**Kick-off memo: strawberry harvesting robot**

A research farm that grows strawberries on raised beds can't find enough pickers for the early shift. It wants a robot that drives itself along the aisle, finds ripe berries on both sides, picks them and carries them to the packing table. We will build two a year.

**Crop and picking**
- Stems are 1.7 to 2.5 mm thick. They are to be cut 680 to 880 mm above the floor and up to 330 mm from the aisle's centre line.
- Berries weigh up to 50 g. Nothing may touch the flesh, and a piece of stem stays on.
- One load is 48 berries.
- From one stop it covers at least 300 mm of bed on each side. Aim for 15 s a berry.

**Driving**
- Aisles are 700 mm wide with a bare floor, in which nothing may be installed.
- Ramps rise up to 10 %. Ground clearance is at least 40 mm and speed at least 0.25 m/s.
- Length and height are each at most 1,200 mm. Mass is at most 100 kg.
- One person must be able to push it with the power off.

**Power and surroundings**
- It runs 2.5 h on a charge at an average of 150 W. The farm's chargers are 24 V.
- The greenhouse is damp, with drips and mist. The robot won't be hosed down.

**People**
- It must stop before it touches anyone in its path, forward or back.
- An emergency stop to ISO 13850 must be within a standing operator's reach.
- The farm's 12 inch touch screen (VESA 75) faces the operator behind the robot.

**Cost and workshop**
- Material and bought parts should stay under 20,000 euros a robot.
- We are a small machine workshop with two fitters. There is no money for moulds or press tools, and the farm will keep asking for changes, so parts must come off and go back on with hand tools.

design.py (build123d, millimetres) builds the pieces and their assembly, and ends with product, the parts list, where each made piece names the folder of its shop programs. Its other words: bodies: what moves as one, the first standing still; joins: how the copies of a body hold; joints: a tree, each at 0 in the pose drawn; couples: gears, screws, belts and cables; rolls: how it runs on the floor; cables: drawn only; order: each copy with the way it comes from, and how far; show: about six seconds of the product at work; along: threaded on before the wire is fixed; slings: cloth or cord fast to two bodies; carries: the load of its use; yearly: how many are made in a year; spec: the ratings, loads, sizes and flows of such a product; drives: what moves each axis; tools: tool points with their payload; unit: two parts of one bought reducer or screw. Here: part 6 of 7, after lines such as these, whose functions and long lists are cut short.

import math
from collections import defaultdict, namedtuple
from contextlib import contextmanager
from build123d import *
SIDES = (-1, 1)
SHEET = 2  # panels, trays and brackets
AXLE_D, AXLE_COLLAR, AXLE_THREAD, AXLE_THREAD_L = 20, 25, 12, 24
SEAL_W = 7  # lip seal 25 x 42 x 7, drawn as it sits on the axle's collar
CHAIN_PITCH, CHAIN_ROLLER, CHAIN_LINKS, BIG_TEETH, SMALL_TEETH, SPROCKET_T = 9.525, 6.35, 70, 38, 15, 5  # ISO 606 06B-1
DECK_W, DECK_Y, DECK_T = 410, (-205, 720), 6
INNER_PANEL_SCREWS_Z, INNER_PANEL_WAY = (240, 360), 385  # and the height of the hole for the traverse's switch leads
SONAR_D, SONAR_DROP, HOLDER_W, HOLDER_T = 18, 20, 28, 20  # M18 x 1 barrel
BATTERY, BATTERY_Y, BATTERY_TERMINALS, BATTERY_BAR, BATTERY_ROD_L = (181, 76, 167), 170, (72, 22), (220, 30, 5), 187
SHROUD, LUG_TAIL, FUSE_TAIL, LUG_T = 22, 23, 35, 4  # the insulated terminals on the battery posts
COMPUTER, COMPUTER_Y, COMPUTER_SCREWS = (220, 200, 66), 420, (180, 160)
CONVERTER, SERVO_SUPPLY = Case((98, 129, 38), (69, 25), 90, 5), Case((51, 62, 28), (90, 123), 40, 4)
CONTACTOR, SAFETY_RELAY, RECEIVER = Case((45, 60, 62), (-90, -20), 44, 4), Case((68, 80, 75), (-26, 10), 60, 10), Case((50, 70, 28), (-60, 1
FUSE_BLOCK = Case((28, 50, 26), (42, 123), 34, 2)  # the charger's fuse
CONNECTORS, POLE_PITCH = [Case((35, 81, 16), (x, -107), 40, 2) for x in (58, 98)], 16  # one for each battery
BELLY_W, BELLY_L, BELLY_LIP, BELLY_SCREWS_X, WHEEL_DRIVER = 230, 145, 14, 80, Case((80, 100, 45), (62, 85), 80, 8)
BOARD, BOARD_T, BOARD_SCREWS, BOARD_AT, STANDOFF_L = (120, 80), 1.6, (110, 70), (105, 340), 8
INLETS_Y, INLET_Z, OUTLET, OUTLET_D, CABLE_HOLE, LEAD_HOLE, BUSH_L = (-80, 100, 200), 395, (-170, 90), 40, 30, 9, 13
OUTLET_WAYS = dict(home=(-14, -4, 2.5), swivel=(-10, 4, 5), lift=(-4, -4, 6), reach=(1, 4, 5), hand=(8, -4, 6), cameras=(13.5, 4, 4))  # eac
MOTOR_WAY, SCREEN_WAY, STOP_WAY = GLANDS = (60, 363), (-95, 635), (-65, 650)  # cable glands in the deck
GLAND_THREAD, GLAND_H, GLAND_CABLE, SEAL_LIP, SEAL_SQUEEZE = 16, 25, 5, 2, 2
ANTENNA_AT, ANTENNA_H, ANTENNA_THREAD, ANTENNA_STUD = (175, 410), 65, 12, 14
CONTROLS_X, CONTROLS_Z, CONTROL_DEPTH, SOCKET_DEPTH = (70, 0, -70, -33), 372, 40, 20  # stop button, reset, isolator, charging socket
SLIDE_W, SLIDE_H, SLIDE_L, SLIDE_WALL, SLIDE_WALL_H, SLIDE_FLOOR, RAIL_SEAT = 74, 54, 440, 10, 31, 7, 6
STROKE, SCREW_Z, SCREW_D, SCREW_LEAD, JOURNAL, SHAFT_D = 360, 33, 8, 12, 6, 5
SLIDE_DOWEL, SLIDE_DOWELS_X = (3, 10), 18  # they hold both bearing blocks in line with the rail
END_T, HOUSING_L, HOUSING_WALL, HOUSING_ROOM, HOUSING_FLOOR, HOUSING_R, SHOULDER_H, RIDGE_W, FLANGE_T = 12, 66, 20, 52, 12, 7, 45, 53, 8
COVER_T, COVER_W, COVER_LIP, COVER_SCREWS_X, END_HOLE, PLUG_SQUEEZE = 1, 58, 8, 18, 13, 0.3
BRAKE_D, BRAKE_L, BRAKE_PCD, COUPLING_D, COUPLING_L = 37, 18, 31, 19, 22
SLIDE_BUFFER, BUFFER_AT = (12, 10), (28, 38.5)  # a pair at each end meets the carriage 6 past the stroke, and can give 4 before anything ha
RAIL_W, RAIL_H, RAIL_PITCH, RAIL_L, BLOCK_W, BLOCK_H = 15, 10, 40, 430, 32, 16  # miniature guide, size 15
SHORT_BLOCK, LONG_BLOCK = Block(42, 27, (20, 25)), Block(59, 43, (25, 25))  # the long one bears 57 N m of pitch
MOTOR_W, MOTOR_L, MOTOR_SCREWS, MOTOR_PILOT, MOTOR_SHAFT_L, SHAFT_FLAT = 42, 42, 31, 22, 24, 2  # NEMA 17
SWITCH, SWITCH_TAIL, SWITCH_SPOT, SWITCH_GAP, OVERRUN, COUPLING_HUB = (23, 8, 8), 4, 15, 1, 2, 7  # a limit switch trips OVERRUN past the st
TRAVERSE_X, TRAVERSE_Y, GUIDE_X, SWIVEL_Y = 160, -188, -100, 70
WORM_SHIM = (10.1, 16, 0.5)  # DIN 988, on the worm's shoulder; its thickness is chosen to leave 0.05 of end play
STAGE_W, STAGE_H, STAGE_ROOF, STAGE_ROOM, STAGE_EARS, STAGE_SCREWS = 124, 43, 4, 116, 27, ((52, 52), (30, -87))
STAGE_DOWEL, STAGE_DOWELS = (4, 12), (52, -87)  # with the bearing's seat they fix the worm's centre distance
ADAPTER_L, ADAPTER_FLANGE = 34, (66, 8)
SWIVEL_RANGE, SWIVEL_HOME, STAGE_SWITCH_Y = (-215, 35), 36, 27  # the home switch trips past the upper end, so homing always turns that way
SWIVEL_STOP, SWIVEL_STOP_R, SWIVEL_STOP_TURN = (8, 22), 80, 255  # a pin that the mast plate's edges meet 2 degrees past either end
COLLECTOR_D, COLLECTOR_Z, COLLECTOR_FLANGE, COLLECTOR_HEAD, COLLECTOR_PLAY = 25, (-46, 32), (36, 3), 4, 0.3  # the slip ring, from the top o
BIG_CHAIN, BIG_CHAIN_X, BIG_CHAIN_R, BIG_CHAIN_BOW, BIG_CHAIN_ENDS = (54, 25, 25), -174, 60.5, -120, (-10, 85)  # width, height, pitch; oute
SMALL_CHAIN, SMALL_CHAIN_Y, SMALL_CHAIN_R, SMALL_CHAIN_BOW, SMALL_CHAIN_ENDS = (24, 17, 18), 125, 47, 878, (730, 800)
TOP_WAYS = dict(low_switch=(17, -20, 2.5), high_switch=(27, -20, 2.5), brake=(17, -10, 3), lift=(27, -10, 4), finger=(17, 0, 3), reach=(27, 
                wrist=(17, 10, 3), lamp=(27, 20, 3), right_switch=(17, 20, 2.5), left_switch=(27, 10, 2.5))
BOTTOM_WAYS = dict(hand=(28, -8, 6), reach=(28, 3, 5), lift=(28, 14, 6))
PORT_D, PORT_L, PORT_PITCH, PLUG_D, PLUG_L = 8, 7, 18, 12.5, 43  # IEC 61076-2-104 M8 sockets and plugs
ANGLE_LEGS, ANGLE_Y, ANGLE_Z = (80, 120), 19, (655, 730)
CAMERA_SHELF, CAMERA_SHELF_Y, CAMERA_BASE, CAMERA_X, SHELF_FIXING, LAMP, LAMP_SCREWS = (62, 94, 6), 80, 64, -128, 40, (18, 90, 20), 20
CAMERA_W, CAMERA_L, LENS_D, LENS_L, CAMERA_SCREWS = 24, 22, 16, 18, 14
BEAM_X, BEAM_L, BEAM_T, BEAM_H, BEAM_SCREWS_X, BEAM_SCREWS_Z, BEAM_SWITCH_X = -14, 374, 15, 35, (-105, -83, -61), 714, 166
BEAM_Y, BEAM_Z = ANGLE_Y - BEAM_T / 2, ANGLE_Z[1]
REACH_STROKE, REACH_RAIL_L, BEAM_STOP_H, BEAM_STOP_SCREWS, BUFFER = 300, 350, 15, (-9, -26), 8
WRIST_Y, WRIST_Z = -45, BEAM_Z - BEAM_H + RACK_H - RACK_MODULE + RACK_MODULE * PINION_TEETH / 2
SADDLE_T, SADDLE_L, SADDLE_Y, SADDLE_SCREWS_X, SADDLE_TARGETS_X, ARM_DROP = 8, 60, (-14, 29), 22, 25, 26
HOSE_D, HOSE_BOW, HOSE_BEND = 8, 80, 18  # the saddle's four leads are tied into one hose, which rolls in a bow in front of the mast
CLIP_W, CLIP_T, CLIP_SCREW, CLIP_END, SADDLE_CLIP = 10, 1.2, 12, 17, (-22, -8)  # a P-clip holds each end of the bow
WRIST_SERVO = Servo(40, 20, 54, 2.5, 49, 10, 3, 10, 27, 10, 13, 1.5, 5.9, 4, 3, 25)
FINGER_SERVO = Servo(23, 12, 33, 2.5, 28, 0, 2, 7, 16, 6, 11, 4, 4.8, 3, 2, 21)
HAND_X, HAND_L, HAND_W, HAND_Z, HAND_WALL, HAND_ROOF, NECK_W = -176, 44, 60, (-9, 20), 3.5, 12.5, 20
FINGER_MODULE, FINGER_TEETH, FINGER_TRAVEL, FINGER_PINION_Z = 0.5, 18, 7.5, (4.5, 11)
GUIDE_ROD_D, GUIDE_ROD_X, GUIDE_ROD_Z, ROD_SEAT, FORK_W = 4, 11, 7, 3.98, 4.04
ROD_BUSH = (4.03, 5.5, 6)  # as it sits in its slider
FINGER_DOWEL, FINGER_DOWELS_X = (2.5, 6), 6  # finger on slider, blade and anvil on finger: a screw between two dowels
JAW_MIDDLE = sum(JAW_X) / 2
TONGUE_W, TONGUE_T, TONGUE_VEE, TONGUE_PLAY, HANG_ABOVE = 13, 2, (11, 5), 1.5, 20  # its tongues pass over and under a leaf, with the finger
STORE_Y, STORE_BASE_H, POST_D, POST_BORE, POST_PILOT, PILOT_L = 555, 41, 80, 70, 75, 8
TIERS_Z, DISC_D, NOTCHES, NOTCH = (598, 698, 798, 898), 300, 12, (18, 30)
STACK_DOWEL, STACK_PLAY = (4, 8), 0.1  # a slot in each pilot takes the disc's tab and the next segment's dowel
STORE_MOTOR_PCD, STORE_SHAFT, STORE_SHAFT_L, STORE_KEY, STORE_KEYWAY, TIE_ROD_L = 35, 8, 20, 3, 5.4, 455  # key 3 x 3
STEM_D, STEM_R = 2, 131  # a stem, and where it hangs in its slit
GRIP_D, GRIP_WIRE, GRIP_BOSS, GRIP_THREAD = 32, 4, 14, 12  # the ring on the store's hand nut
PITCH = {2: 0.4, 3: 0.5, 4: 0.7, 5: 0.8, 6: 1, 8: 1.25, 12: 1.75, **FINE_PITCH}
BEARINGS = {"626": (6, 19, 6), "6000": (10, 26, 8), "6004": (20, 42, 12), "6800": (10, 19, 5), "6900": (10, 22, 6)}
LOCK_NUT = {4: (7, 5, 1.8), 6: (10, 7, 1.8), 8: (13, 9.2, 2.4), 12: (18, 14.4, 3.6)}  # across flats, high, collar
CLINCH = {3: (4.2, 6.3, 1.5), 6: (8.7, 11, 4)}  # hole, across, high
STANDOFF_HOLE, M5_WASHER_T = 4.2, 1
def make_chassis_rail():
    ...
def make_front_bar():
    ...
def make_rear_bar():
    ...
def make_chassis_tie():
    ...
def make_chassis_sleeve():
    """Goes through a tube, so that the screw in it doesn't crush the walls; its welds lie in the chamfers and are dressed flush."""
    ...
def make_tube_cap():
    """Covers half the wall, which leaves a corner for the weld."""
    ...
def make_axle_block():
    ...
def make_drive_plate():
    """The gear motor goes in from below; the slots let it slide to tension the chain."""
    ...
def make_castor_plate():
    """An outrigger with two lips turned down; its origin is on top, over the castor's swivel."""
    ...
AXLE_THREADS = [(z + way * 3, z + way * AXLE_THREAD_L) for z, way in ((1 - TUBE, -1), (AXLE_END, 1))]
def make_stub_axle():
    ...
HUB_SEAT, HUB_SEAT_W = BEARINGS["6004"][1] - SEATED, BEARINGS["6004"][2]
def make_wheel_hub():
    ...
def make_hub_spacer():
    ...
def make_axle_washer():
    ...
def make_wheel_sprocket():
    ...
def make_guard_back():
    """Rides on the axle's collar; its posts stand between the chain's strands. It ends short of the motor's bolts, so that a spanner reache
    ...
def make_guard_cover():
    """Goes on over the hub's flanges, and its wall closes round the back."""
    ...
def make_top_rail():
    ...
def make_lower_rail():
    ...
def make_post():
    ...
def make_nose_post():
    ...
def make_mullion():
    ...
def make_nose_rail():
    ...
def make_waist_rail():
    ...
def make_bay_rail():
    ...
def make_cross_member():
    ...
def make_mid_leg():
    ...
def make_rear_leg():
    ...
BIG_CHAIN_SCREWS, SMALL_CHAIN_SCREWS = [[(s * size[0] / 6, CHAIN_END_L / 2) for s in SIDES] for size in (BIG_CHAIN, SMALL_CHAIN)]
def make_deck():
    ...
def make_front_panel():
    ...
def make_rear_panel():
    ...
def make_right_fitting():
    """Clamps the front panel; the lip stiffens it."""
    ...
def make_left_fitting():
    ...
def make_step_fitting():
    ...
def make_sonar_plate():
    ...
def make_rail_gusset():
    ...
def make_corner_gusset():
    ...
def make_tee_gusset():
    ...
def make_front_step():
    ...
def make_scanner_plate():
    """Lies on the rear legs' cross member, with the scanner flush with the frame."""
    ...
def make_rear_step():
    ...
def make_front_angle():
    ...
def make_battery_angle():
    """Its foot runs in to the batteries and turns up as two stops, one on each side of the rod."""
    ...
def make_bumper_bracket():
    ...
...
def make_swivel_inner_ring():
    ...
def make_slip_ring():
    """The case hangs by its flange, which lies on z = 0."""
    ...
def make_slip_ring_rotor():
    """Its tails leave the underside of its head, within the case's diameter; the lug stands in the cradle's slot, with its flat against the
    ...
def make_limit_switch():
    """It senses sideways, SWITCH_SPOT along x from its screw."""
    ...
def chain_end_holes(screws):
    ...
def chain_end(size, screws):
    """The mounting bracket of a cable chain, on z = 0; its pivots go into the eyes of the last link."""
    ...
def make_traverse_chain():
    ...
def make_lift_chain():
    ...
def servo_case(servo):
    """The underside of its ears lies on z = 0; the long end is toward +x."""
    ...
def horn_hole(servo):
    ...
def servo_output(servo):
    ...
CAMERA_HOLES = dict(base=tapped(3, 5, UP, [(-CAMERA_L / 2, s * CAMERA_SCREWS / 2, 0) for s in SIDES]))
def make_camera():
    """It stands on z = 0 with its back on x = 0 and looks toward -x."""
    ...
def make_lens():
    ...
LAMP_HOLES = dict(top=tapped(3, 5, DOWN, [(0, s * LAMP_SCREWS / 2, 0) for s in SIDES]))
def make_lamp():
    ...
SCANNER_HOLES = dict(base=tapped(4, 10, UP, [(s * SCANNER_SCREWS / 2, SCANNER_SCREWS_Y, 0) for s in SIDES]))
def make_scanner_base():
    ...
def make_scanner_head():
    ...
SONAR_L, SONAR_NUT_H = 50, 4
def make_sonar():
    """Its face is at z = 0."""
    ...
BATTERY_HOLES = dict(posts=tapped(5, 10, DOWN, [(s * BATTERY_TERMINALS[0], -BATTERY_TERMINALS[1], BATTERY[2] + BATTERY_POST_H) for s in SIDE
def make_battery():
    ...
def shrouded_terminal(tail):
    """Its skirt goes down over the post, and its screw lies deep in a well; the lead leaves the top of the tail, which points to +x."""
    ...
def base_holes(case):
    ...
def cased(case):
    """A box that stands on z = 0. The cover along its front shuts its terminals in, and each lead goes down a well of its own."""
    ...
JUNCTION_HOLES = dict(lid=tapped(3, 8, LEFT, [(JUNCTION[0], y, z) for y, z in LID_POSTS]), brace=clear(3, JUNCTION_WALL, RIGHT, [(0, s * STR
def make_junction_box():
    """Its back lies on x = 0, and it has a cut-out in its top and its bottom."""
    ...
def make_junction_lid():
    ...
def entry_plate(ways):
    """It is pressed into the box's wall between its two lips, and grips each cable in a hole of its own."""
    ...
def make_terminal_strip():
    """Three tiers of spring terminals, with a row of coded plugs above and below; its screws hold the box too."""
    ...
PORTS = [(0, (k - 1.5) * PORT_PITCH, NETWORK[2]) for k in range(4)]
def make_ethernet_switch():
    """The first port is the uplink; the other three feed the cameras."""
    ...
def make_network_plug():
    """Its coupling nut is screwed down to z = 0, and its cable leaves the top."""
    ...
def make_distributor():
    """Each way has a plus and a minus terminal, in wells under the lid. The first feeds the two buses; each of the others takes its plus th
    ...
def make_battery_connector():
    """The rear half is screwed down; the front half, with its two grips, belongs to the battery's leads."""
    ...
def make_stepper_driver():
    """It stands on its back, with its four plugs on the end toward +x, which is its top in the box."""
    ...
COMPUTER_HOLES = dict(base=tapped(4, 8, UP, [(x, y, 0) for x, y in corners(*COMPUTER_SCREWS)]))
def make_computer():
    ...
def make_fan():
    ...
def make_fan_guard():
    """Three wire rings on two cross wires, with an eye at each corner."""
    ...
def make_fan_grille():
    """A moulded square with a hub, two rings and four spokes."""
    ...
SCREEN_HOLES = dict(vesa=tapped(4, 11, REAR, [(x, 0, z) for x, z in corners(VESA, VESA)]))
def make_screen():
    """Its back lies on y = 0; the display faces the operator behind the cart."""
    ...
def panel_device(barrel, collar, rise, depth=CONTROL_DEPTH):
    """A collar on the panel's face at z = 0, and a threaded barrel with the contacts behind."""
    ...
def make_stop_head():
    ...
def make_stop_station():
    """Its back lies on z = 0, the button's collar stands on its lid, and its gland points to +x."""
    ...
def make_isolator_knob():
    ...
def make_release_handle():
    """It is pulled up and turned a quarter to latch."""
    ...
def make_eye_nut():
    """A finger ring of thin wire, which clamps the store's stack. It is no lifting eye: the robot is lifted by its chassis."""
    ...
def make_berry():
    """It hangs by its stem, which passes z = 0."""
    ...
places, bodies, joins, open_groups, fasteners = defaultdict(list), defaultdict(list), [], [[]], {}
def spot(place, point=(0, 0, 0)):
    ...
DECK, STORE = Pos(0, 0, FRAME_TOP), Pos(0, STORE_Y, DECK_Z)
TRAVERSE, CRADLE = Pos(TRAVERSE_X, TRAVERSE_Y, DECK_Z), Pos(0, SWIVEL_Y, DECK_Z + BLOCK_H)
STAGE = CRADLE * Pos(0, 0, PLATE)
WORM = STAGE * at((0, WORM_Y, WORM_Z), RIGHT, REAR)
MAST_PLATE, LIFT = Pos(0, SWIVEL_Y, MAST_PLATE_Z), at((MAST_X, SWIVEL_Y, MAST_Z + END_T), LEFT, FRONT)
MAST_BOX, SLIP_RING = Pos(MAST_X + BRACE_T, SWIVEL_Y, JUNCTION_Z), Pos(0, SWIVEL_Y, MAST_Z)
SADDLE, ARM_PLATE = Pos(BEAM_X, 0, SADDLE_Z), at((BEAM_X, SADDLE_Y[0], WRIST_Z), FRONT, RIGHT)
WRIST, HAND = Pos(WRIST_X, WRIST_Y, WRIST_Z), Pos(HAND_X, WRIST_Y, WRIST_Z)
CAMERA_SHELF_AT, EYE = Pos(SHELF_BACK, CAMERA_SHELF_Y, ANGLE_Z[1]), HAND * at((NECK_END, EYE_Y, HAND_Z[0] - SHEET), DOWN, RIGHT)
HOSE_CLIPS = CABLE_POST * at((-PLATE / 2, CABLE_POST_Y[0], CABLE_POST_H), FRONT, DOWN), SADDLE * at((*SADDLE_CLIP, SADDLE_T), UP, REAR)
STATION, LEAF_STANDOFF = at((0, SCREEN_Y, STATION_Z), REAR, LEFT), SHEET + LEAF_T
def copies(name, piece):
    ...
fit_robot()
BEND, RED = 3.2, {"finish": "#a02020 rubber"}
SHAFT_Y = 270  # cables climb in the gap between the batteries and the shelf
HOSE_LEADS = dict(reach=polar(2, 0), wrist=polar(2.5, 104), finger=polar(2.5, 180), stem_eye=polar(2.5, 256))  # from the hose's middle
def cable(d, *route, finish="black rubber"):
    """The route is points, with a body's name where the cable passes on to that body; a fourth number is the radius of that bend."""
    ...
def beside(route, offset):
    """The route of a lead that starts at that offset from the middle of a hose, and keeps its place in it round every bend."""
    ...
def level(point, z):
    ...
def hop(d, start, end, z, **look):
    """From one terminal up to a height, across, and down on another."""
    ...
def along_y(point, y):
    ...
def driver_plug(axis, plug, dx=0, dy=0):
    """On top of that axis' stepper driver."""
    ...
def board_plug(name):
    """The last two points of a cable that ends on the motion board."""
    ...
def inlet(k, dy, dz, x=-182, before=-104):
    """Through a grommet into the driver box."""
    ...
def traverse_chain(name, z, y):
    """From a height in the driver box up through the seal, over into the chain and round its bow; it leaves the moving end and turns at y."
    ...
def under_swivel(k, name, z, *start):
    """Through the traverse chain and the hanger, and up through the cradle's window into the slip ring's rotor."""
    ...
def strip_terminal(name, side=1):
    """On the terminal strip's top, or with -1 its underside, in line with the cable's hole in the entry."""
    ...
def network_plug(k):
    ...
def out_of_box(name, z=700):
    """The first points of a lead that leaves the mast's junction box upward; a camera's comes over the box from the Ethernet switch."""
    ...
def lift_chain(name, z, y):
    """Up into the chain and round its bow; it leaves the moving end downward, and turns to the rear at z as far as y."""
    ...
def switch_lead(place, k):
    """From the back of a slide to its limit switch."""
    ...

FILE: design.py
def deck_cables():
    motor, store = spot(TRAVERSE, (-MOTOR_W / 2 - 5, SLIDE_L + HOUSING_L + FLANGE_T + MOTOR_L - 5, SCREW_Z)), spot(STORE, (0, -MOTOR_W / 2, 5 - DECK_T - STORE_MOTOR_L))
    axes, bus = ("store", "traverse", "swivel", "lift", "reach"), driver_plug("reach", "bus", dy=3)
    from_above = lambda z, plug: [level(plug, z), plug]
    cables = [
        cable(3, *board_plug("drivers")[::-1], (bus[0], 80, 348), (bus[0], 80, 397), *from_above(397, bus)),
        *[hop(3, driver_plug(a, plug, dx, 3), driver_plug(b, plug, dx, -3), 397, **look) for a, b in zip(axes, axes[1:]) for plug, dx, look in (("supply", -2, RED), ("supply", 2, {}), ("bus", 0, {}))],
        cable(4, store, along_y(store, 512), (0, 512, 429), (-112, 300, 429), (-112, -50, 429), *inlet(0, -7, 3, -174, -112), *from_above(401, driver_plug("store", "motor"))),
        cable(GLAND_CABLE, motor, (108, *motor[1:]), (*MOTOR_WAY, 498), (*MOTOR_WAY, 414), (-104, 270, 428), (-104, 0, 428), *inlet(0, 5, 4, -174, -104), (-174, -50, 412),
              *from_above(412, driver_plug("traverse", "motor")))]
    for k, s in enumerate(SIDES):
        way_down, plug = switch_lead(TRAVERSE, k), driver_plug("traverse", "switches", -2 * s)
        cables.append(cable(2.5, *from_above(398, plug)[::-1], *inlet(0, 2 * s + 2, -5 - s, plug[0], -70)[::-1], (60, way_down[0][1], INNER_PANEL_WAY), level(way_down[0], INNER_PANEL_WAY), *way_down))
    return cables


def arm_cables():
    def from_driver(z, *plug):
        return [driver_plug(*plug), level(driver_plug(*plug), z)]
    switch, socket = spot(STAGE, (-(STAGE_W + SWITCH[2]) / 2, STAGE_SWITCH_Y + SWITCH_TAIL, STAGE_SWITCH_Z)), spot(WORM, (MOTOR_W / 2 + 5, 0, 5 - STAGE_W / 2 - ADAPTER_L - MOTOR_L))
    (home_x, swivel_x), hand = [OUTLET[0] + OUTLET_WAYS[name][0] for name in ("home", "swivel")], board_plug("hand")
    return [
        cable(2.5, *from_driver(410, "swivel", "switches"), *traverse_chain("home", 410, 152), (home_x, 152, switch[2]), along_y(switch, 152), switch),  # it stays under the mast plate
        cable(5, *from_driver(405, "swivel", "motor", -2), *traverse_chain("swivel", 405, 143), (swivel_x, 143, socket[2]), (swivel_x, 70, socket[2]), along_y(socket, 56), socket),
        under_swivel(0, "cameras", INLET_Z + 3, (-84, COMPUTER_Y - COMPUTER[1] / 2, 240), (-84, SHAFT_Y, 240), (-78, SHAFT_Y - 8, 409), (-78, 200, 409), (-100, 140, 409), (-100, OUTLET[1] + OUTLET_WAYS["cameras"][1], INLET_Z + 3)),
        under_swivel(1, "hand", 413, *hand[::-1], level(hand[0], 413)),
        under_swivel(2, "reach", 403, *from_driver(403, "reach", "motor")),
        under_swivel(3, "lift", 413, *from_driver(413, "lift", "motor", 1.5))]


def mast_cables():
    case = lambda x, y: spot(SLIP_RING, (x, y, COLLECTOR_Z[1]))
    motor, brake = spot(LIFT, (0, SLIDE_L + HOUSING_L + FLANGE_T + MOTOR_L - 5, SCREW_Z - MOTOR_W / 2 - 5)), spot(LIFT, (0, SLIDE_L + HOUSING_WALL + BRAKE_L / 2, SCREW_Z - BRAKE_D / 2))
    cables = [cable(OUTLET_WAYS["cameras"][2], "swivel", case(8, -3), level(case(8, -3), 606), level(network_plug(0), 606), network_plug(0))]
    for name, tail in (("hand", case(-5, -7)), ("reach", case(-7, 1)), ("lift", case(-3, 8))):
        cables.append(cable(BOTTOM_WAYS[name][2], "swivel", tail, level(tail, 565), level(strip_terminal(name, -1), 581), strip_terminal(name, -1)))
    cables += [cable(TOP_WAYS["lift"][2], *out_of_box("lift", 720), (-8, SWIVEL_Y, 900, 200), (-12, SWIVEL_Y, motor[2], 45), motor),
               cable(TOP_WAYS["brake"][2], *out_of_box("brake", 760), (-30, SWIVEL_Y, brake[2]), brake)]
    for k, name in enumerate(("low_switch", "high_switch")):
        way_in = switch_lead(LIFT, k)
        cables.append(cable(TOP_WAYS[name][2], *out_of_box(name), (strip_terminal(name)[0], *way_in[0][1:3]), *way_in))
    return cables


def head_cables():
    """They run unbroken from the mast through the lift chain."""
    eyes = [(CAMERA_X - CAMERA_L / 2 + 4 * s, CAMERA_SHELF_Y + s * CAMERA_BASE / 2, ANGLE_Z[1] + CAMERA_SHELF[2] + CAMERA_W) for s in SIDES]
    lamp = (SHELF_BACK + LAMP_X, CAMERA_SHELF_Y + LAMP[1] / 2, ANGLE_Z[1] - LAMP[2] / 2)
    left, right = [(BEAM_X + s * (BEAM_SWITCH_X + 7), ANGLE_Y + SWITCH[2] / 2, BEAM_Z - SWITCH[1]) for s in SIDES]
    to_head = lambda name, z, y: [*out_of_box(name), *lift_chain(name, z, y)]
    return [
        *[cable(3, *to_head(name, 686, 155), (top[0], 155, z), level(top, z), top) for name, top, z in zip(("near_eye", "far_eye"), eyes, (786, 780))],
        cable(3, *to_head("lamp", 690, 151), (lamp[0], 151, lamp[2]), lamp),
        cable(2.5, *to_head("left_switch", 690, 151), (-140, 151, 684), level(left, 700), left),
        cable(2.5, *to_head("right_switch", 690, 151), (-96, 184, 826, 30), (90, 120, 812, 120), (176, 84, 742, 25), (right[0], 52, right[2] + 4), (right[0], ANGLE_Y + SWITCH[2], right[2] + 4))]


def hose_cables():
    """The saddle's four leads: through the lift chain, over the cameras to the post's clip, and round the bow to the saddle's clip."""
    post, saddle = [spot(clip, (0, 0, CLIP_LOOP_Z)) for clip in HOSE_CLIPS]
    bow, aside = math.dist(post[1:], saddle[1:]) / 2, post[0] - HOSE_BEND - CLIP_W
    hose = [*lift_chain("hose", 678, 164), (aside, 164, post[2], HOSE_BEND), (aside, *post[1:], HOSE_BEND), "reach", (HOSE_BOW, *post[1:], bow), (HOSE_BOW, *saddle[1:], bow), (saddle[0] - 22, *saddle[1:])]
    motor, wrist = spot(ARM_PLATE, (MOTOR_W / 2 + 5, 0, SADDLE_T + MOTOR_L - 5)), (WRIST_SERVO_X + 20, WRIST_Y, WRIST_Z + WRIST_SERVO.axis)
    finger, eye = spot(HAND, (FINGER_SERVO.length - FINGER_SERVO.axis, 0, FINGER_SERVO_Z + 10)), spot(EYE, (-CAMERA_L / 2, CAMERA_W / 2, CAMERA_W / 2))
    ends = dict(reach=(4, (-58, -40, 772), (38, motor[1], 764), (38, *motor[1:]), motor),
                wrist=(3, level(wrist, 756), wrist),
                finger=(3, (-85, -30, 785), "wrist", (finger[0] + 26, *finger[1:]), finger),
                stem_eye=(3, (-72, -40, 780), "wrist", (-122, -108, 740), along_y(eye, eye[1] - 26), eye))
    return [cable(d, *out_of_box(name), *beside(hose, HOSE_LEADS[name]), *end) for name, (d, *end) in ends.items()]


if __name__ == "__main__":
    assembly = Compound(children=[
        *copies("Front bar", make_front_bar()),  # Front bar
        *copies("Chassis sleeve", make_chassis_sleeve()),  # Chassis sleeve

        *copies("Chassis rail", make_chassis_rail()),  # Chassis rail
        *copies("Rear bar", make_rear_bar()),  # Rear bar
        *copies("Chassis tie", make_chassis_tie()),  # Chassis tie
        *copies("Axle block", make_axle_block()),  # Axle block
        *copies("Drive plate", make_drive_plate()),  # Drive plate
        *copies("Castor plate", make_castor_plate()),  # Castor plate
        *copies("Tube cap", make_tube_cap()),  # Tube cap
        *copies("Lower rail", make_lower_rail()),  # Lower rail
        *copies("Slot nut M4", make_slot_nut(4)),  # Slot nut M4
        *copies("Cross member", make_cross_member()),  # Cross member
        *copies("Slot nut M5", make_slot_nut(5)),  # Slot nut M5
        *copies("Large washer M5", ring(5.3, 15, M5_WASHER_T)),  # Large washer M5
        *copies("Mid leg", make_mid_leg()),  # Mid leg
        *copies("Belly tray", make_belly_tray()),  # Belly tray
        *copies("Wheel driver", cased(WHEEL_DRIVER)),  # Wheel driver
        *copies("Rear leg", make_rear_leg()),  # Rear leg
        *copies("Scanner plate", make_scanner_plate()),  # Scanner plate
        *copies("Rear step", make_rear_step()),  # Rear step
        *copies("Brake release", panel_device(16, 21, 6)),  # Brake release
        *copies("Release handle", make_release_handle()),  # Release handle
        *copies("Front step", make_front_step()),  # Front step
        *copies("Scanner base", make_scanner_base()),  # Scanner base
        *copies("Scanner head", make_scanner_head()),  # Scanner head
        *copies("Front angle", make_front_angle()),  # Front angle
        *copies("Battery tray", make_battery_tray()),  # Battery tray
        *copies("Clinch nut M6", make_clinch_nut(6)),  # Clinch nut M6
        *copies("Battery rod", pin(6, -BATTERY_ROD_L, 0)),  # Battery rod
        *copies("Battery angle", make_battery_angle()),  # Battery angle
        *copies("Bay floor", make_bay_floor()),  # Bay floor
        *copies("Computer", make_computer()),  # Computer
        *copies("Step fitting", make_step_fitting()),  # Step fitting
        *copies("Bumper bracket", make_bumper_bracket()),  # Bumper bracket
        *copies("Washer M5", ring(5.3, 10, M5_WASHER_T)),  # Washer M5
        *copies("Bumper rod", make_bumper_rod()),  # Bumper rod
        *copies("Sonar holder", make_sonar_holder()),  # Sonar holder
        *copies("Sonar", make_sonar()),  # Sonar
        *copies("Sonar nut", hex_nut(SONAR_D, 24, SONAR_NUT_H)),  # Sonar nut
        *copies("Post", make_post()),  # Post
        *copies("Nose rail", make_nose_rail()),  # Nose rail
        *copies("Waist rail", make_waist_rail()),  # Waist rail
        *copies("Mullion", make_mullion()),  # Mullion
        *copies("Inner panel", make_inner_panel()),  # Inner panel
        *copies("Bay rail", make_bay_rail()),  # Bay rail
        *copies("Shelf", make_shelf()),  # Shelf
        *copies("Converter", cased(CONVERTER)),  # Converter
        *copies("Servo supply", cased(SERVO_SUPPLY)),  # Servo supply
        *copies("Contactor", cased(CONTACTOR)),  # Contactor
        *copies("Safety relay", cased(SAFETY_RELAY)),  # Safety relay
        *copies("Radio receiver", cased(RECEIVER)),  # Radio receiver
        *copies("Fuse block", cased(FUSE_BLOCK)),  # Fuse block
        *copies("Distributor", make_distributor()),  # Distributor
        *copies("Battery connector", make_battery_connector()),  # Battery connector
        *copies("Bay panel", make_bay_panel()),  # Bay panel
        *copies("Fan", make_fan()),  # Fan
        *copies("Fan guard", make_fan_guard()),  # Fan guard
        *copies("Fan grille", make_fan_grille()),  # Fan grille
        *copies("Lock nut M4", make_lock_nut(4)),  # Lock nut M4
        *copies("Top rail", make_top_rail()),  # Top rail
        *copies("Tee gusset", make_tee_gusset()),  # Tee gusset
        *copies("Corner gusset", make_corner_gusset()),  # Corner gusset
        *copies("Rail gusset", make_rail_gusset()),  # Rail gusset
        *copies("Nose post", make_nose_post()),  # Nose post
        *copies("Sonar plate", make_sonar_plate()),  # Sonar plate
        *copies("Front panel", make_front_panel()),  # Front panel
        *copies("Left fitting", make_left_fitting()),  # Left fitting
        *copies("Right fitting", make_right_fitting()),  # Right fitting
        *copies("Rear panel", make_rear_panel()),  # Rear panel
        *copies("Stop button", panel_device(22, 30, 11)),  # Stop button
        *copies("Stop head", make_stop_head()),  # Stop head
        *copies("Panel nut M22", hex_nut(22, 28, 5)),  # Panel nut M22
        *copies("Reset button", panel_device(16, 21, 11)),  # Reset button
        *copies("Panel nut M16", hex_nut(16, 20, 5)),  # Panel nut M16
        *copies("Isolator", panel_device(22, 34, 11)),  # Isolator
        *copies("Isolator knob", make_isolator_knob()),  # Isolator knob
        *copies("Charging socket", panel_device(16, 19, 3, SOCKET_DEPTH)),  # Charging socket
        *copies("Deck", make_deck()),  # Deck
        *copies("Store motor", make_store_motor()),  # Store motor
        *copies("Store shaft", make_store_shaft()),  # Store shaft
        *copies("Store base", make_store_base()),  # Store base
        *copies("Bearing 6004 inner", make_inner_ring("6004")),  # Bearing 6004 inner
        *copies("Bearing 6004 outer", make_outer_ring("6004")),  # Bearing 6004 outer
        *copies("Store spindle", make_store_spindle()),  # Store spindle
        *copies("Circlip", make_circlip()),  # Circlip
        *copies("Cable gland", make_gland()),  # Cable gland
        *copies("Outlet seal", make_outlet_seal()),  # Outlet seal
        *copies("Antenna", make_antenna()),  # Antenna
        *copies("Panel nut M12", hex_nut(ANTENNA_THREAD, 17, 5)),  # Panel nut M12
        *copies("Stub axle", make_stub_axle()),  # Stub axle
        *copies("Axle washer", make_axle_washer()),  # Axle washer
        *copies("Lock nut M12", make_lock_nut(12)),  # Lock nut M12
        *copies("Nut cap", make_nut_cap()),  # Nut cap
        *copies("Drive motor", make_drive_motor()),  # Drive motor
        *copies("Drive shaft", make_drive_shaft()),  # Drive shaft
        *copies("Motor sprocket", make_motor_sprocket()),  # Motor sprocket
        *copies("Guard back", make_guard_back()),  # Guard back
        *copies("Wheel hub", make_wheel_hub()),  # Wheel hub
        *copies("Lip seal", ring(AXLE_COLLAR, HUB_SEAT, SEAL_W)),  # Lip seal
        *copies("Hub spacer", make_hub_spacer()),  # Hub spacer
        *copies("Wheel sprocket", make_wheel_sprocket()),  # Wheel sprocket
        *copies("Roller chain", make_roller_chain()),  # Roller chain
        *copies("Guard cover", make_guard_cover()),  # Guard cover
        *copies("Rim", make_rim()),  # Rim
        *copies("Tyre", make_tyre()),  # Tyre
        *copies("Castor top", make_castor_top()),  # Castor top
        *copies("Castor fork", make_castor_fork()),  # Castor fork
        *copies("Castor rim", make_castor_rim()),  # Castor rim
        *copies("Castor tyre", make_castor_tyre()),  # Castor tyre
        *copies("Lock nut M8", make_lock_nut(8)),  # Lock nut M8
        *copies("Slide body", make_slide_body()),  # Slide body
        *copies("Side rail", make_side_rail()),  # Side rail
        *copies("Lead bush", ring(LEAD_HOLE - 1.5, LEAD_HOLE + 0.3, BUSH_L)),  # Lead bush
        *copies("Long rail", make_rail(RAIL_L)),  # Long rail
        *copies("Long block", make_rail_block(LONG_BLOCK)),  # Long block
        *copies("Limit switch", make_limit_switch()),  # Limit switch
        *copies("Slide carriage", make_slide_carriage()),  # Slide carriage
        *copies("Ball screw", make_ball_screw()),  # Ball screw
        *copies("Ball nut", make_ball_nut()),  # Ball nut
        *copies("Bearing housing", make_bearing_housing()),  # Bearing housing
        *copies("Bearing 626 inner", make_inner_ring("626")),  # Bearing 626 inner
        *copies("Bearing 626 outer", make_outer_ring("626")),  # Bearing 626 outer
        *copies("Bearing retainer", make_bearing_retainer()),  # Bearing retainer
        *copies("Buffer", pin(BUFFER, 0, BUFFER)),  # Buffer
        *copies("Slide buffer", pin(SLIDE_BUFFER[0], 0, SLIDE_BUFFER[1])),  # Slide buffer
        *copies("Screw lock nut", make_screw_lock_nut()),  # Screw lock nut
        *copies("Coupling", make_coupling()),  # Coupling
        *copies("Motor flange", make_motor_flange()),  # Motor flange
        *copies("Stepper", make_stepper()),  # Stepper
        *copies("Stepper rotor", make_stepper_rotor()),  # Stepper rotor
        *copies("End block", make_end_block()),  # End block
        *copies("End plug", make_end_plug()),  # End plug
        *copies("Slide cover", make_slide_cover()),  # Slide cover
        *copies("Cradle", make_cradle()),  # Cradle
        *copies("Cable hanger", make_cable_hanger()),  # Cable hanger
        *copies("Drop plate", make_drop_plate()),  # Drop plate
        *copies("Traverse table", make_traverse_table()),  # Traverse table
        *copies("Chain bracket", make_chain_bracket()),  # Chain bracket
        *copies("Traverse chain", make_traverse_chain()),  # Traverse chain
        *copies("Traverse chain end", chain_end(BIG_CHAIN, BIG_CHAIN_SCREWS)),  # Traverse chain end
        *copies("Swivel outer ring", make_swivel_outer_ring()),  # Swivel outer ring
        *copies("Swivel inner ring", make_swivel_inner_ring()),  # Swivel inner ring
        *copies("Worm wheel", make_worm_wheel()),  # Worm wheel
        *copies("Swivel hub", make_swivel_hub()),  # Swivel hub
        *copies("Swivel housing", make_swivel_housing()),  # Swivel housing
        *copies("Worm", make_worm()),  # Worm
        *copies("Bearing 6000 inner", make_inner_ring("6000")),  # Bearing 6000 inner
        *copies("Bearing 6000 outer", make_outer_ring("6000")),  # Bearing 6000 outer
        *copies("Worm shim", ring(*WORM_SHIM)),  # Worm shim
        *copies("Worm cap", make_worm_cap()),  # Worm cap
        *copies("Motor adapter", make_motor_adapter()),  # Motor adapter
        *copies("Mast brace", make_mast_brace()),  # Mast brace
        *copies("Brake", make_brake()),  # Brake
        *copies("Brake disc", make_brake_disc()),  # Brake disc
        *copies("Junction box", make_junction_box()),  # Junction box
        *copies("Top entry", entry_plate(TOP_WAYS)),  # Top entry
        *copies("Bottom entry", entry_plate(BOTTOM_WAYS)),  # Bottom entry
        *copies("Terminal strip", make_terminal_strip()),  # Terminal strip
        *copies("Junction lid", make_junction_lid()),  # Junction lid
        *copies("Ethernet switch", make_ethernet_switch()),  # Ethernet switch
        *copies("Network plug", make_network_plug()),  # Network plug
        *copies("Mast plate", make_mast_plate()),  # Mast plate
        *copies("Chain post", make_chain_post()),  # Chain post
        *copies("Slip ring", make_slip_ring()),  # Slip ring
        *copies("Slip ring rotor", make_slip_ring_rotor()),  # Slip ring rotor
        *copies("Lift angle", make_lift_angle()),  # Lift angle
        *copies("Lift chain", make_lift_chain()),  # Lift chain
        *copies("Lift chain end", chain_end(SMALL_CHAIN, SMALL_CHAIN_SCREWS)),  # Lift chain end
        *copies("Camera shelf", make_camera_shelf()),  # Camera shelf
        *copies("Camera", make_camera()),  # Camera
        *copies("Lens", make_lens()),  # Lens
        *copies("Lamp", make_lamp()),  # Lamp
        *copies("Cable post", make_cable_post()),  # Cable post
        *copies("P-clip", make_p_clip()),  # P-clip
        *copies("Reach beam", make_reach_beam()),  # Reach beam
        *copies("Reach rail", make_rail(REACH_RAIL_L)),  # Reach rail
        *copies("Reach block", make_rail_block(SHORT_BLOCK)),  # Reach block
        *copies("Rack", make_rack()),  # Rack
        *copies("Beam stop", make_beam_stop()),  # Beam stop
        *copies("Saddle", make_saddle()),  # Saddle
        *copies("Wrist housing", make_wrist_housing()),  # Wrist housing
        *copies("Bearing 6800 inner", make_inner_ring("6800")),  # Bearing 6800 inner
        *copies("Bearing 6800 outer", make_outer_ring("6800")),  # Bearing 6800 outer
        *copies("Bearing 6900 inner", make_inner_ring("6900")),  # Bearing 6900 inner
        *copies("Bearing 6900 outer", make_outer_ring("6900")),  # Bearing 6900 outer
        *copies("Wrist shaft", make_wrist_shaft()),  # Wrist shaft
        *copies("Wrist servo", servo_case(WRIST_SERVO)),  # Wrist servo
        *copies("Wrist servo output", servo_output(WRIST_SERVO)),  # Wrist servo output
        *copies("Hand body", make_hand_body()),  # Hand body
        *copies("Finger servo", servo_case(FINGER_SERVO)),  # Finger servo
        *copies("Finger servo output", servo_output(FINGER_SERVO)),  # Finger servo output
        *copies("Finger pinion", make_finger_pinion()),  # Finger pinion
        *copies("Slider", make_slider()),  # Slider
        *copies("Rod bush", ring(*ROD_BUSH)),  # Rod bush
        *copies("Guide rod", pin(GUIDE_ROD_D, 0, HAND_W)),  # Guide rod
        *copies("Finger", make_finger()),  # Finger
        *copies("Finger pad", make_finger_pad()),  # Finger pad
        *copies("Blade", make_blade()),  # Blade
        *copies("Anvil", make_anvil()),  # Anvil
        *copies("Stem fork", make_stem_fork()),  # Stem fork
        *copies("Camera plate", make_camera_plate()),  # Camera plate
        *copies("Arm plate", make_arm_plate()),  # Arm plate
        *copies("Reach pinion", make_reach_pinion()),  # Reach pinion
        *copies("Driver box", make_driver_box()),  # Driver box
        *copies("Standoff", ring(3, STANDOFF_HOLE, STANDOFF_L)),  # Standoff
        *copies("Clinch nut M3", make_clinch_nut(3)),  # Clinch nut M3
        *copies("Stepper driver", make_stepper_driver()),  # Stepper driver
        *copies("Box grommet", make_grommet(CABLE_HOLE, SHEET)),  # Box grommet
        *copies("Motion board", make_motion_board()),  # Motion board
        *copies("Box lid", make_box_lid()),  # Box lid
        *copies("Screen stand", make_screen_stand()),  # Screen stand
        *copies("Screen", make_screen()),  # Screen
        *copies("Stop station", make_stop_station()),  # Stop station
        *copies("Station head", make_stop_head()),  # Station head
        *copies("Post segment", make_post_segment()),  # Post segment
        *copies("Store disc", make_store_disc()),  # Store disc
        *copies("Leaf ring", make_leaf_ring()),  # Leaf ring
        *copies("Leaf backing", make_leaf_backing()),  # Leaf backing
        *copies("Leaf standoff", ring(3, STANDOFF_HOLE, LEAF_STANDOFF)),  # Leaf standoff
        *copies("Tie rod", pin(8, -TIE_ROD_L, 0)),  # Tie rod
        *copies("Store cap", make_store_cap()),  # Store cap
        *copies("Eye nut", make_eye_nut()),  # Eye nut
        *copies("Strawberry", make_berry()),  # Strawberry
        *copies("Battery", make_battery()),  # Battery
        *copies("Terminal lug", shrouded_terminal(LUG_TAIL)),  # Terminal lug
        *copies("Terminal fuse", shrouded_terminal(FUSE_TAIL)),  # Terminal fuse
        *copies("Battery bar", make_battery_bar()),  # Battery bar
        *copies("Lock nut M6", make_lock_nut(6)),  # Lock nut M6
        *copies("Bay pane", make_bay_pane()),  # Bay pane
        *copies("Dowel 2.5x6", make_dowel(*FINGER_DOWEL)),  # Dowel 2.5x6
        *copies("Dowel 3x10", make_dowel(*SLIDE_DOWEL)),  # Dowel 3x10
        *copies("Dowel 4x8", make_dowel(*STACK_DOWEL)),  # Dowel 4x8
        *copies("Dowel 4x12", make_dowel(*STAGE_DOWEL)),  # Dowel 4x12
        *copies("Dowel 8x22", make_dowel(*SWIVEL_STOP)),  # Dowel 8x22
        *copies("Button screw M3x6", make_button_screw(3, 6)),  # Button screw M3x6
        *copies("Button screw M3x8", make_button_screw(3, 8)),  # Button screw M3x8
        *copies("Button screw M3x10", make_button_screw(3, 10)),  # Button screw M3x10
        *copies("Button screw M4x8", make_button_screw(4, 8)),  # Button screw M4x8
        *copies("Button screw M4x10", make_button_screw(4, 10)),  # Button screw M4x10
        *copies("Button screw M4x14", make_button_screw(4, 14)),  # Button screw M4x14
        *copies("Button screw M4x20", make_button_screw(4, 20)),  # Button screw M4x20
        *copies("Button screw M4x35", make_button_screw(4, 35)),  # Button screw M4x35
        *copies("Button screw M4x40", make_button_screw(4, 40)),  # Button screw M4x40
        *copies("Button screw M5x35", make_button_screw(5, 35)),  # Button screw M5x35
        *copies("Cap screw M2x4", make_cap_screw(2, 4)),  # Cap screw M2x4
        *copies("Cap screw M2x6", make_cap_screw(2, 6)),  # Cap screw M2x6
        *copies("Cap screw M2x8", make_cap_screw(2, 8)),  # Cap screw M2x8
        *copies("Cap screw M3x6", make_cap_screw(3, 6)),  # Cap screw M3x6
        *copies("Cap screw M3x8", make_cap_screw(3, 8)),  # Cap screw M3x8
        *copies("Cap screw M3x10", make_cap_screw(3, 10)),  # Cap screw M3x10
        *copies("Cap screw M3x12", make_cap_screw(3, 12)),  # Cap screw M3x12
        *copies("Cap screw M3x14", make_cap_screw(3, 14)),  # Cap screw M3x14
        *copies("Cap screw M3x16", make_cap_screw(3, 16)),  # Cap screw M3x16
        *copies("Cap screw M3x20", make_cap_screw(3, 20)),  # Cap screw M3x20
        *copies("Cap screw M3x25", make_cap_screw(3, 25)),  # Cap screw M3x25
        *copies("Cap screw M3x35", make_cap_screw(3, 35)),  # Cap screw M3x35
        *copies("Cap screw M4x10", make_cap_screw(4, 10)),  # Cap screw M4x10
        *copies("Cap screw M4x12", make_cap_screw(4, 12)),  # Cap screw M4x12
        *copies("Cap screw M4x16", make_cap_screw(4, 16)),  # Cap screw M4x16
        *copies("Cap screw M4x18", make_cap_screw(4, 18)),  # Cap screw M4x18
        *copies("Cap screw M4x20", make_cap_screw(4, 20)),  # Cap screw M4x20
        *copies("Cap screw M4x35", make_cap_screw(4, 35)),  # Cap screw M4x35
        *copies("Cap screw M4x45", make_cap_screw(4, 45)),  # Cap screw M4x45
        *copies("Cap screw M4x50", make_cap_screw(4, 50)),  # Cap screw M4x50
        *copies("Cap screw M4x90", make_cap_screw(4, 90)),  # Cap screw M4x90
        *copies("Cap screw M5x10", make_cap_screw(5, 10)),  # Cap screw M5x10
        *copies("Cap screw M5x12", make_cap_screw(5, 12)),  # Cap screw M5x12
        *copies("Cap screw M5x16", make_cap_screw(5, 16)),  # Cap screw M5x16
        *copies("Cap screw M5x45", make_cap_screw(5, 45)),  # Cap screw M5x45
        *copies("Cap screw M5x70", make_cap_screw(5, 70)),  # Cap screw M5x70
        *copies("Cap screw M6x16", make_cap_screw(6, 16)),  # Cap screw M6x16
        *copies("Flat screw M3x6", make_flat_screw(3, 6)),  # Flat screw M3x6
        *copies("Flat screw M3x8", make_flat_screw(3, 8)),  # Flat screw M3x8
        *copies("Flat screw M3x10", make_flat_screw(3, 10)),  # Flat screw M3x10
        *copies("Flat screw M5x40", make_flat_screw(5, 40)),  # Flat screw M5x40
        *copies("Hex bolt M5x16", make_hex_bolt(5, 16)),  # Hex bolt M5x16
        *copies("Hex bolt M8x16", make_hex_bolt(8, 16)),  # Hex bolt M8x16
        *copies("Hex bolt M8x20", make_hex_bolt(8, 20)),  # Hex bolt M8x20
        *copies("Set screw M3x5", make_set_screw(3, 5)),  # Set screw M3x5
        *copies("Set screw M3x6", make_set_screw(3, 6)),  # Set screw M3x6
        *copies("Set screw M4x4", make_set_screw(4, 4)),  # Set screw M4x4
        *copies("Set screw M5x6", make_set_screw(5, 6)),  # Set screw M5x6
        *copies("Set screw M5x10", make_set_screw(5, 10)),  # Set screw M5x10
        *copies("Set screw M5x20", make_set_screw(5, 20)),  # Set screw M5x20
    ])


def made(material, finish, *names, **more):
    return {name: {"folder": name.lower().replace(" ", "_"), "material": material, "finish": finish, **more} for name in names}


def tapped_holes(*tables):
    return [{"male": False, "d": holes.d, "pitch": PITCH[holes.d], "from": list(point), "to": list(Vector(point) + Vector(holes.along) * holes.depth)}
            for table in tables for holes in table.values() if holes.kind == "tapped" for point in holes.points]


def thread(male, d, pitch, z0, z1):
    return [{"male": male, "d": d, "pitch": pitch, "from": [0, 0, z0], "to": [0, 0, z1]}]


def bought(name, material, finish, grams, threads=(), **more):
    return {"bought": name, "material": material, "finish": finish, "grams": grams, **({"threads": threads} if threads else {}), **more}


def hinge(name, on, where, axis, span=None, **more):
    return {"name": name, "type": "hinge", "on": on, "moves": name, "at": list(where), "axis": list(axis), **({"range": list(span)} if span else {}), **more}


def slide(name, on, where, axis, span):
    return {"name": name, "type": "slide", "on": on, "moves": name, "at": list(where), "axis": list(axis), "range": list(span)}


def drive(joint, fixed, moving, rated, peak, speed, brake=False):
    return {"joint": joint, "by": [fixed, moving], "rated": rated, "peak": peak, "speed": speed, "brake": brake}


STEEL, SHEET_ALLOY, BAR_ALLOY, EXTRUDED, STAINLESS = "mild steel S235", "aluminium 5052-H32", "aluminium 6061-T6", "aluminium 6063-T6", "stainless steel 304"
GREEN, BLACK, BARE, ZINC, PLASTIC = "#6fb52c paint", "#1c1c1e paint", "aluminium", "zinc steel", "black plastic"
GEAR_MOTOR = "brushless planetary gear motor 62 mm 24 V 60 W 50:1 with encoder and power-off brake with hand release"
STEPPER = "closed-loop stepper motor NEMA 17 24 V 2 A 0.35 Nm with magnetic encoder"
STORE_MOTOR = "planetary geared stepper motor NEMA 17 24 V 1.2 A 19:1 with keyed shaft and absolute encoder"
BALL_SCREW, SPRING_BRAKE, ROLLER_RING = "ball screw 8 x 12 with flanged nut", "power-off spring brake 24 V 5 W 0.3 Nm", "crossed roller bearing 35 x 95 x 15, bolted"
CASTOR, WHEEL, SCANNER, CAMERA = "swivel castor 125 mm with plate", "pneumatic wheel 11 x 4.50-5 on a pressed rim", "safety laser scanner 24 V 3 W, type 3, two OSSD outputs", "colour Ethernet camera 1024 x 768, 1/3 inch, 12 V 2 W with 2.8 mm lens"
BIG_SERVO, SMALL_SERVO, STOP, ISOLATOR = "standard servo 6 V 2 A 1 Nm", "coreless micro servo 6 V 1.5 A 0.65 Nm", "emergency stop button 22 mm, two break contacts", "battery isolator switch 22 mm 24 V 40 A"
STOP_BOX, COLLECTOR = "emergency stop station IP66 with gland, two break contacts", "capsule slip ring 25 mm, 48 ways of 2 A with two Ethernet pairs, axial tails"
LONG_GUIDE, REACH_GUIDE = f"profile rail size 15 x {RAIL_L} with long block", f"profile rail size 15 x {REACH_RAIL_L} with block"
BIG_CARRIER, SMALL_CARRIER = "cable chain 25 x 54, radius 48, with steel end brackets", "cable chain 17 x 24, radius 38, with steel end brackets"
ARM_BOX, RELEASE = "junction box IP65 90 x 76 x 47 with lid", "latching T-handle 16 mm for two Bowden cables, with a break contact"
GRIP_TURN = round(math.degrees(FINGER_TRAVEL / FINGER_PITCH_R), 1)
FINGER_TIP = [HAND_X + JAW_MIDDLE, WRIST_Y, WRIST_Z]

# Hanging a berry up: the hand's line points at the store's axis, a slit turns to meet it, and the fingers pass over the third disc while the fork runs into its notch.
HANG_TRAVERSE, HANG_LIFT, NOTCH_TURN = 60, TIERS_Z[2] + HANG_ABOVE - WRIST_Z, 360 / NOTCHES
HANG_AWAY, HAND_OFFSET = STORE_Y - SWIVEL_Y - HANG_TRAVERSE, SWIVEL_Y - WRIST_Y
HANG_AIM = round(math.degrees(math.asin(HAND_OFFSET / HANG_AWAY)), 1)
HANG_REACH = round(math.sqrt(HANG_AWAY**2 - HAND_OFFSET**2) - STEM_R + FINGER_TIP[0])

product = {
    "name": "Strawberry harvesting robot",
    "yearly": 2,
    "pieces": {
        **made(STEEL, GREEN, "Chassis rail", "Front bar", "Rear bar", "Chassis tie", "Chassis sleeve", "Tube cap", "Axle block", "Drive plate", "Castor plate"),
        **made("steel C45", "blackened steel", "Wheel sprocket", "Rack"),
        **made("steel C45", "blackened steel", "Stub axle", threads=[one for span in AXLE_THREADS for one in thread(True, AXLE_THREAD, PITCH[AXLE_THREAD], *span)]),
        **made("steel C45", "steel", "Worm"),
        **made(EXTRUDED, BARE, "Top rail", "Lower rail", "Post", "Nose post", "Nose rail", "Waist rail", "Bay rail", "Cross member", "Mid leg", "Rear leg"),
        **made(BAR_ALLOY, "#3b3835 anodised aluminium", "Slide body"),
        **made(SHEET_ALLOY, GREEN, "Front panel"),
        **made(SHEET_ALLOY, "#55565a paint", "Left fitting", "Right fitting"),
        **made(SHEET_ALLOY, "#cfc79c paint", "Bay panel"),
        **made(SHEET_ALLOY, BLACK, "Driver box", "Box lid"),
        **made(SHEET_ALLOY, "#1d2a44 paint", "Slide cover"),
        **made(SHEET_ALLOY, BARE, "Rear panel", "Step fitting", "Sonar plate", "Front step", "Rear step", "Front angle", "Battery angle", "Bumper bracket", "Battery tray", "Battery bar",
               "Bay floor", "Shelf", "Belly tray", "Screen stand", "Chain bracket", "Worm cap", "Beam stop", "Camera plate", "Store disc", "Leaf backing", "Side rail", "Corner gusset", "Tee gusset"),
        **made(BAR_ALLOY, BARE, "Deck", "Wheel hub", "Bumper rod", "Slide carriage", "Traverse table", "Drop plate", "Cradle", "Swivel hub", "Mast plate", "Chain post", "Lift angle", "Camera shelf",
               "Saddle", "Arm plate", "Hand body", "Store base", "Post segment", "Store cap"),
        **made(BAR_ALLOY, BARE, "Store spindle", threads=tapped_holes(STORE_SPINDLE_HOLES)),
        **made(BAR_ALLOY, "#1c1c1e anodised aluminium", "End block", "Bearing housing", "Motor flange", "Swivel housing", "Motor adapter", "Mast brace", "Reach beam", "Wrist housing", "Sonar holder"),
        **made(STAINLESS, "stainless steel", "Bearing retainer", "Finger"),
        **made("stainless steel 303", "stainless steel", "Hub spacer", "Axle washer", "Wrist shaft"),
        **made("stainless steel 420", "stainless steel", "Blade"),
        **made("acetal (POM)", "white plastic", "Anvil"),
        **made("phosphor bronze", "bronze", "Worm wheel"),
        **made("brass C360", "brass", "Reach pinion", "Finger pinion", "Slider"),
        **made("PA12", PLASTIC, "Guard back", "Guard cover", "Cable hanger", "Stem fork"),
        **made("silicone", "white rubber", "Finger pad", "Leaf ring"),
        **made("FR4", "green plastic", "Motion board"),
        **made(EXTRUDED, BARE, "Mullion"),
        **made(SHEET_ALLOY, BARE, "Rail gusset", "Scanner plate", "Inner panel"),
        **made("PA12", PLASTIC, "Cable post"),
        **made("PC", "clear plastic", "Bay pane"),
        **{name: {"bought": standard} for name, standard in fasteners.items()},
        **{f"Bearing {name} {part}": {"bought": "BEARING " + name} for name in BEARINGS for part in ("inner", "outer")},
        "Washer M5": {"bought": "ISO7089 M5"},
        **{f"Slot nut M{d}": bought(f"slot nut M{d} for slot 6", STEEL, ZINC, 2.5, thread(False, d, PITCH[d], 0.8, -3.7)) for d in (4, 5)},
        **{f"Panel nut M{d}": bought(f"panel nut M{d} x 1", "PA6", PLASTIC, 2, thread(False, d, 1, 0, 5)) for d in (ANTENNA_THREAD, 16, 22)},
        "Large washer M5": bought("large or penny washer ISO7093 M5, 15 x 1, zinc steel", STEEL, ZINC, 1.2),
        **{f"Lock nut M{d}": {"bought": f"ISO10511 M{d}"} for d in LOCK_NUT},
        **{f"Clinch nut M{d}": {"bought": f"CLINCH M{d}"} for d in CLINCH},
        "Battery rod": {"bought": f"ROD M6x{BATTERY_ROD_L}"},
        "Standoff": {"bought": f"STANDOFF M3x{STANDOFF_L}"},
        "Leaf standoff": {"bought": f"STANDOFF M3x{LEAF_STANDOFF}"},
        "Rod bush": bought("wrapped dry bush 4 x 5.5 x 6, PTFE lined", "phosphor bronze", "bronze", 0.5),
        "Worm shim": bought("shim ring DIN 988 10 x 16 x 0.5", STEEL, "steel", 0.5),
        "Nut cap": bought("push-on cap for an M12 nut", "LDPE", PLASTIC, 5),
        "Guide rod": {"bought": f"ISO2338 {GUIDE_ROD_D}x{HAND_W}"},
        "Tie rod": {"bought": f"ROD M8x{TIE_ROD_L}"},
        "Eye nut": bought("hand nut M8 with a finger ring, not for lifting", STAINLESS, "stainless steel", 22, thread(False, 8, PITCH[8], 0, GRIP_THREAD)),
        "Circlip": bought("shaft circlip DIN 471 20 x 1.2", "spring steel", "blackened steel", 1.3, flexible=True),
        "Lip seal": bought("shaft seal 25 x 42 x 7", "rubber NBR", "black rubber", 10),
        "Rim": bought(WHEEL, STEEL, "#d5d7d8 paint", 950),
        "Tyre": bought(WHEEL, "rubber", "#262626 rubber", 1900),
        "Castor top": bought(CASTOR, STEEL, ZINC, 330),

        "Castor fork": bought(CASTOR, STEEL, ZINC, 480),
        "Castor rim": bought(CASTOR, "PP", "#d5d7d8 plastic", 90),
        "Castor tyre": bought(CASTOR, "rubber", "#262626 rubber", 300),
        "Drive motor": bought(GEAR_MOTOR, STEEL, BLACK, 2100, tapped_holes(DRIVE_MOTOR_HOLES)),
        "Drive shaft": bought(GEAR_MOTOR, "steel C45", "steel", 60),
        "Motor sprocket": bought(f"sprocket 06B-1 {SMALL_TEETH} teeth, bore 12 with keyway", "steel C45", "steel", 130, tapped_holes(MOTOR_SPROCKET_HOLES)),
        "Roller chain": bought(f"roller chain 06B-1, {CHAIN_LINKS} links", "steel C45", "blackened steel", 270),
        "Long rail": bought(LONG_GUIDE, "stainless steel 420", "steel", 390),
        "Long block": bought(LONG_GUIDE, "stainless steel 420", "steel", 92, tapped_holes(block_holes(LONG_BLOCK))),
        "Reach rail": bought(REACH_GUIDE, "stainless steel 420", "steel", 325),
        "Reach block": bought(REACH_GUIDE, "stainless steel 420", "steel", 60, tapped_holes(block_holes(SHORT_BLOCK))),
        "Ball screw": bought(BALL_SCREW, "hardened shaft steel", "steel", 175, thread(True, JOURNAL, 0.75, SCREW_FIXED_L - 1, HOUSING_WALL)),
        "Ball nut": bought(BALL_SCREW, "bearing steel 100Cr6", "steel", 50),
        "Screw lock nut": bought("bearing lock nut M6 x 0.75", "steel C45", "blackened steel", 3, thread(False, JOURNAL, 0.75, 0, 7)),
        "Coupling": bought("flexible shaft coupling 19 x 22, bores 5 and 5", BAR_ALLOY, BARE, 13, tapped_holes(COUPLING_HOLES)),
        "Brake": bought(SPRING_BRAKE, STEEL, ZINC, 100),
        "Brake disc": bought(SPRING_BRAKE, STEEL, "steel", 12),
        "Buffer": bought("rubber buffer 8 x 8", "rubber", "black rubber", 0.5),
        "Slide buffer": bought("polyurethane buffer 12 x 10, 70 Shore A", "polyurethane rubber", "black rubber", 1.4),
        "End plug": bought(f"rubber blanking plug for a {END_HOLE} mm hole", "rubber", "black rubber", 1),
        "Stepper": bought(STEPPER, STEEL, "#4a4744 paint", 290, tapped_holes(STEPPER_HOLES)),
        "Stepper rotor": bought(STEPPER, STEEL, "steel", 65),
        "Store motor": bought(STORE_MOTOR, STEEL, "#4a4744 paint", 560, tapped_holes(STORE_MOTOR_HOLES)),
        "Store shaft": bought(STORE_MOTOR, "steel C45", "steel", 12),
        "Swivel outer ring": bought(ROLLER_RING, "bearing steel 100Cr6", "steel", 390),
        "Swivel inner ring": bought(ROLLER_RING, "bearing steel 100Cr6", "steel", 230, tapped_holes(INNER_RING_HOLES)),
        "Slip ring": bought(COLLECTOR, BAR_ALLOY, BLACK, 95),
        "Slip ring rotor": bought(COLLECTOR, "PBT-GF30", PLASTIC, 8),
        "Limit switch": bought("inductive proximity sensor 24 V 8 x 8, side sensing, 2.5 mm", "PBT-GF30", PLASTIC, 5),
        "Traverse chain": bought(BIG_CARRIER, "PA6-GF30", PLASTIC, 200),
        "Traverse chain end": bought(BIG_CARRIER, STEEL, BLACK, 50, tapped_holes(chain_end_holes(BIG_CHAIN_SCREWS))),
        "Lift chain": bought(SMALL_CARRIER, "PA6-GF30", PLASTIC, 65),
        "Lift chain end": bought(SMALL_CARRIER, STEEL, BLACK, 22, tapped_holes(chain_end_holes(SMALL_CHAIN_SCREWS))),
        "Junction box": bought(ARM_BOX, "ABS", PLASTIC, 55, tapped_holes(JUNCTION_HOLES)),
        "Junction lid": bought(ARM_BOX, "ABS", PLASTIC, 21),
        "Top entry": bought("split cable entry grommet IP65, cut-out 54 x 26, ten cables", "rubber EPDM", "black rubber", 12),
        "Bottom entry": bought("split cable entry grommet IP65, cut-out 54 x 26, three cables", "rubber EPDM", "black rubber", 12),
        "Terminal strip": bought("pluggable terminal block, 3 x 22 ways of 2.5 mm pitch, 6 A, with coded plugs", "PA6", "#8a8c8e plastic", 60),
        "Ethernet switch": bought("Ethernet switch IP67 12 V 2 W, four M8 ports with power", "PBT-GF30", PLASTIC, 80,
                                  [{"male": True, "d": PORT_D, "pitch": 1, "from": list(port), "to": [*port[:2], port[2] + PORT_L]} for port in PORTS]),
        "Network plug": bought("moulded M8 plug, four poles, IP67", "PA6", PLASTIC, 6, thread(False, PORT_D, 1, 0, PORT_L)),
        "P-clip": bought(f"P-clip for {HOSE_D} mm, M4", "PA6", PLASTIC, 1),
        "Lead bush": bought(f"rubber cable sleeve for a {LEAD_HOLE} mm hole", "rubber", "black rubber", 0.4),
        "Box grommet": bought("thin-lipped grommet, hole 30, sheet 2", "rubber", "black rubber", 2),
        "Cable gland": bought("cable gland M16 x 1.5 IP68 for 4.5 to 10 mm", "PA6", PLASTIC, 7, thread(True, GLAND_THREAD, PITCH[GLAND_THREAD], 0, -8)),
        "Outlet seal": bought("split multi-cable grommet IP65, hole 40, plate 6", "rubber EPDM", "black rubber", 15),
        "Antenna": bought("stud antenna 868 MHz M12 x 1, sealed", "ABS", "#d5d7d8 plastic", 12, thread(True, ANTENNA_THREAD, 1, 0, -ANTENNA_STUD)),
        "Wrist servo": bought(BIG_SERVO, "ABS", PLASTIC, 52),
        "Wrist servo output": bought(BIG_SERVO, "brass C360", "brass", 1.8, tapped_holes(horn_hole(WRIST_SERVO))),
        "Finger servo": bought(SMALL_SERVO, "ABS", PLASTIC, 18),
        "Finger servo output": bought(SMALL_SERVO, "brass C360", "brass", 1.5, tapped_holes(horn_hole(FINGER_SERVO))),
        "Camera": bought(CAMERA, BAR_ALLOY, "#8a8c8e paint", 25, tapped_holes(CAMERA_HOLES)),
        "Lens": bought(CAMERA, BAR_ALLOY, BLACK, 8),
        "Lamp": bought("LED bar lamp 24 V 3 W", BAR_ALLOY, "#c8cac4 paint", 55, tapped_holes(LAMP_HOLES)),
        "Scanner base": bought(SCANNER, "ABS", PLASTIC, 170, tapped_holes(SCANNER_HOLES)),
        "Scanner head": bought(SCANNER, "PC", "#9a9c9e plastic", 50),
        "Sonar": bought("ultrasonic range sensor M18 24 V 0.7 W, RS-485", "PBT-GF30", PLASTIC, 25, thread(True, SONAR_D, 1, 0, -SONAR_L)),
        "Sonar nut": bought("sensor nut M18 x 1", "PA6", PLASTIC, 1.5, thread(False, SONAR_D, 1, 0, SONAR_NUT_H)),
        "Battery": bought("sealed lead-acid battery 12 V 22 Ah", "ABS", "#3a3f42 plastic", 6400, tapped_holes(BATTERY_HOLES)),
        "Terminal fuse": bought("battery terminal fuse 58 V 40 A in an insulating shroud", "copper", "#a02020 plastic", 30),
        "Terminal lug": bought("battery terminal M5 for 6 mm2 in an insulating shroud", "copper", PLASTIC, 20),
        "Battery connector": bought("keyed two-pole battery connector 50 A, both halves", "PC", "#8a8c8e plastic", 70, tapped_holes(base_holes(CONNECTORS[0]))),
        "Computer": bought("vision computer 12 V 45 W", BAR_ALLOY, BLACK, 2600, tapped_holes(COMPUTER_HOLES)),
        "Screen": bought("touch screen 12 inch 12 V 10 W, VESA 75", "ABS", "#3c3d40 plastic", 1300, tapped_holes(SCREEN_HOLES)),
        "Fan": bought("axial fan 60 x 60 x 25, 12 V 2 W, closed corners", "PBT-GF30", PLASTIC, 60),
        "Fan guard": bought("wire finger guard for a 60 mm fan", STEEL, ZINC, 10),
        "Fan grille": bought("moulded finger guard for a 60 mm fan", "ABS", PLASTIC, 5),
        "Wheel driver": bought("potted brushless motor driver IP67 24 V 10 A with brake output and sealed plugs, RS-485", SHEET_ALLOY, "#8fa9a6 paint", 330, tapped_holes(base_holes(WHEEL_DRIVER))),
        "Stepper driver": bought("closed-loop stepper driver 24 V 2.5 A with limit inputs and brake output, RS-485", SHEET_ALLOY, BLACK, 110),
        "Converter": bought("DC converter 24 V to 12 V 100 W with terminal cover", SHEET_ALLOY, BARE, 380, tapped_holes(base_holes(CONVERTER))),
        "Servo supply": bought("DC converter 24 V to 6 V 5 A with terminal cover", SHEET_ALLOY, BARE, 110, tapped_holes(base_holes(SERVO_SUPPLY))),
        "Contactor": bought("DC contactor 24 V 40 A, two poles in series, with terminal cover", "PBT-GF30", PLASTIC, 320, tapped_holes(base_holes(CONTACTOR))),
        "Safety relay": bought("safety relay 24 V, two channels, with inputs for contacts and two scanners, manual reset, shrouded terminals", "PC", "#d8b520 plastic", 260, tapped_holes(base_holes(SAFETY_RELAY))),
        "Fuse block": bought("fuse holder with fuse 32 V 7.5 A", "PBT-GF30", PLASTIC, 45, tapped_holes(base_holes(FUSE_BLOCK))),
        "Radio receiver": bought("radio stop receiver 24 V 1 W, two break contacts, sold with its hand transmitter", "ABS", PLASTIC, 110, tapped_holes(base_holes(RECEIVER))),
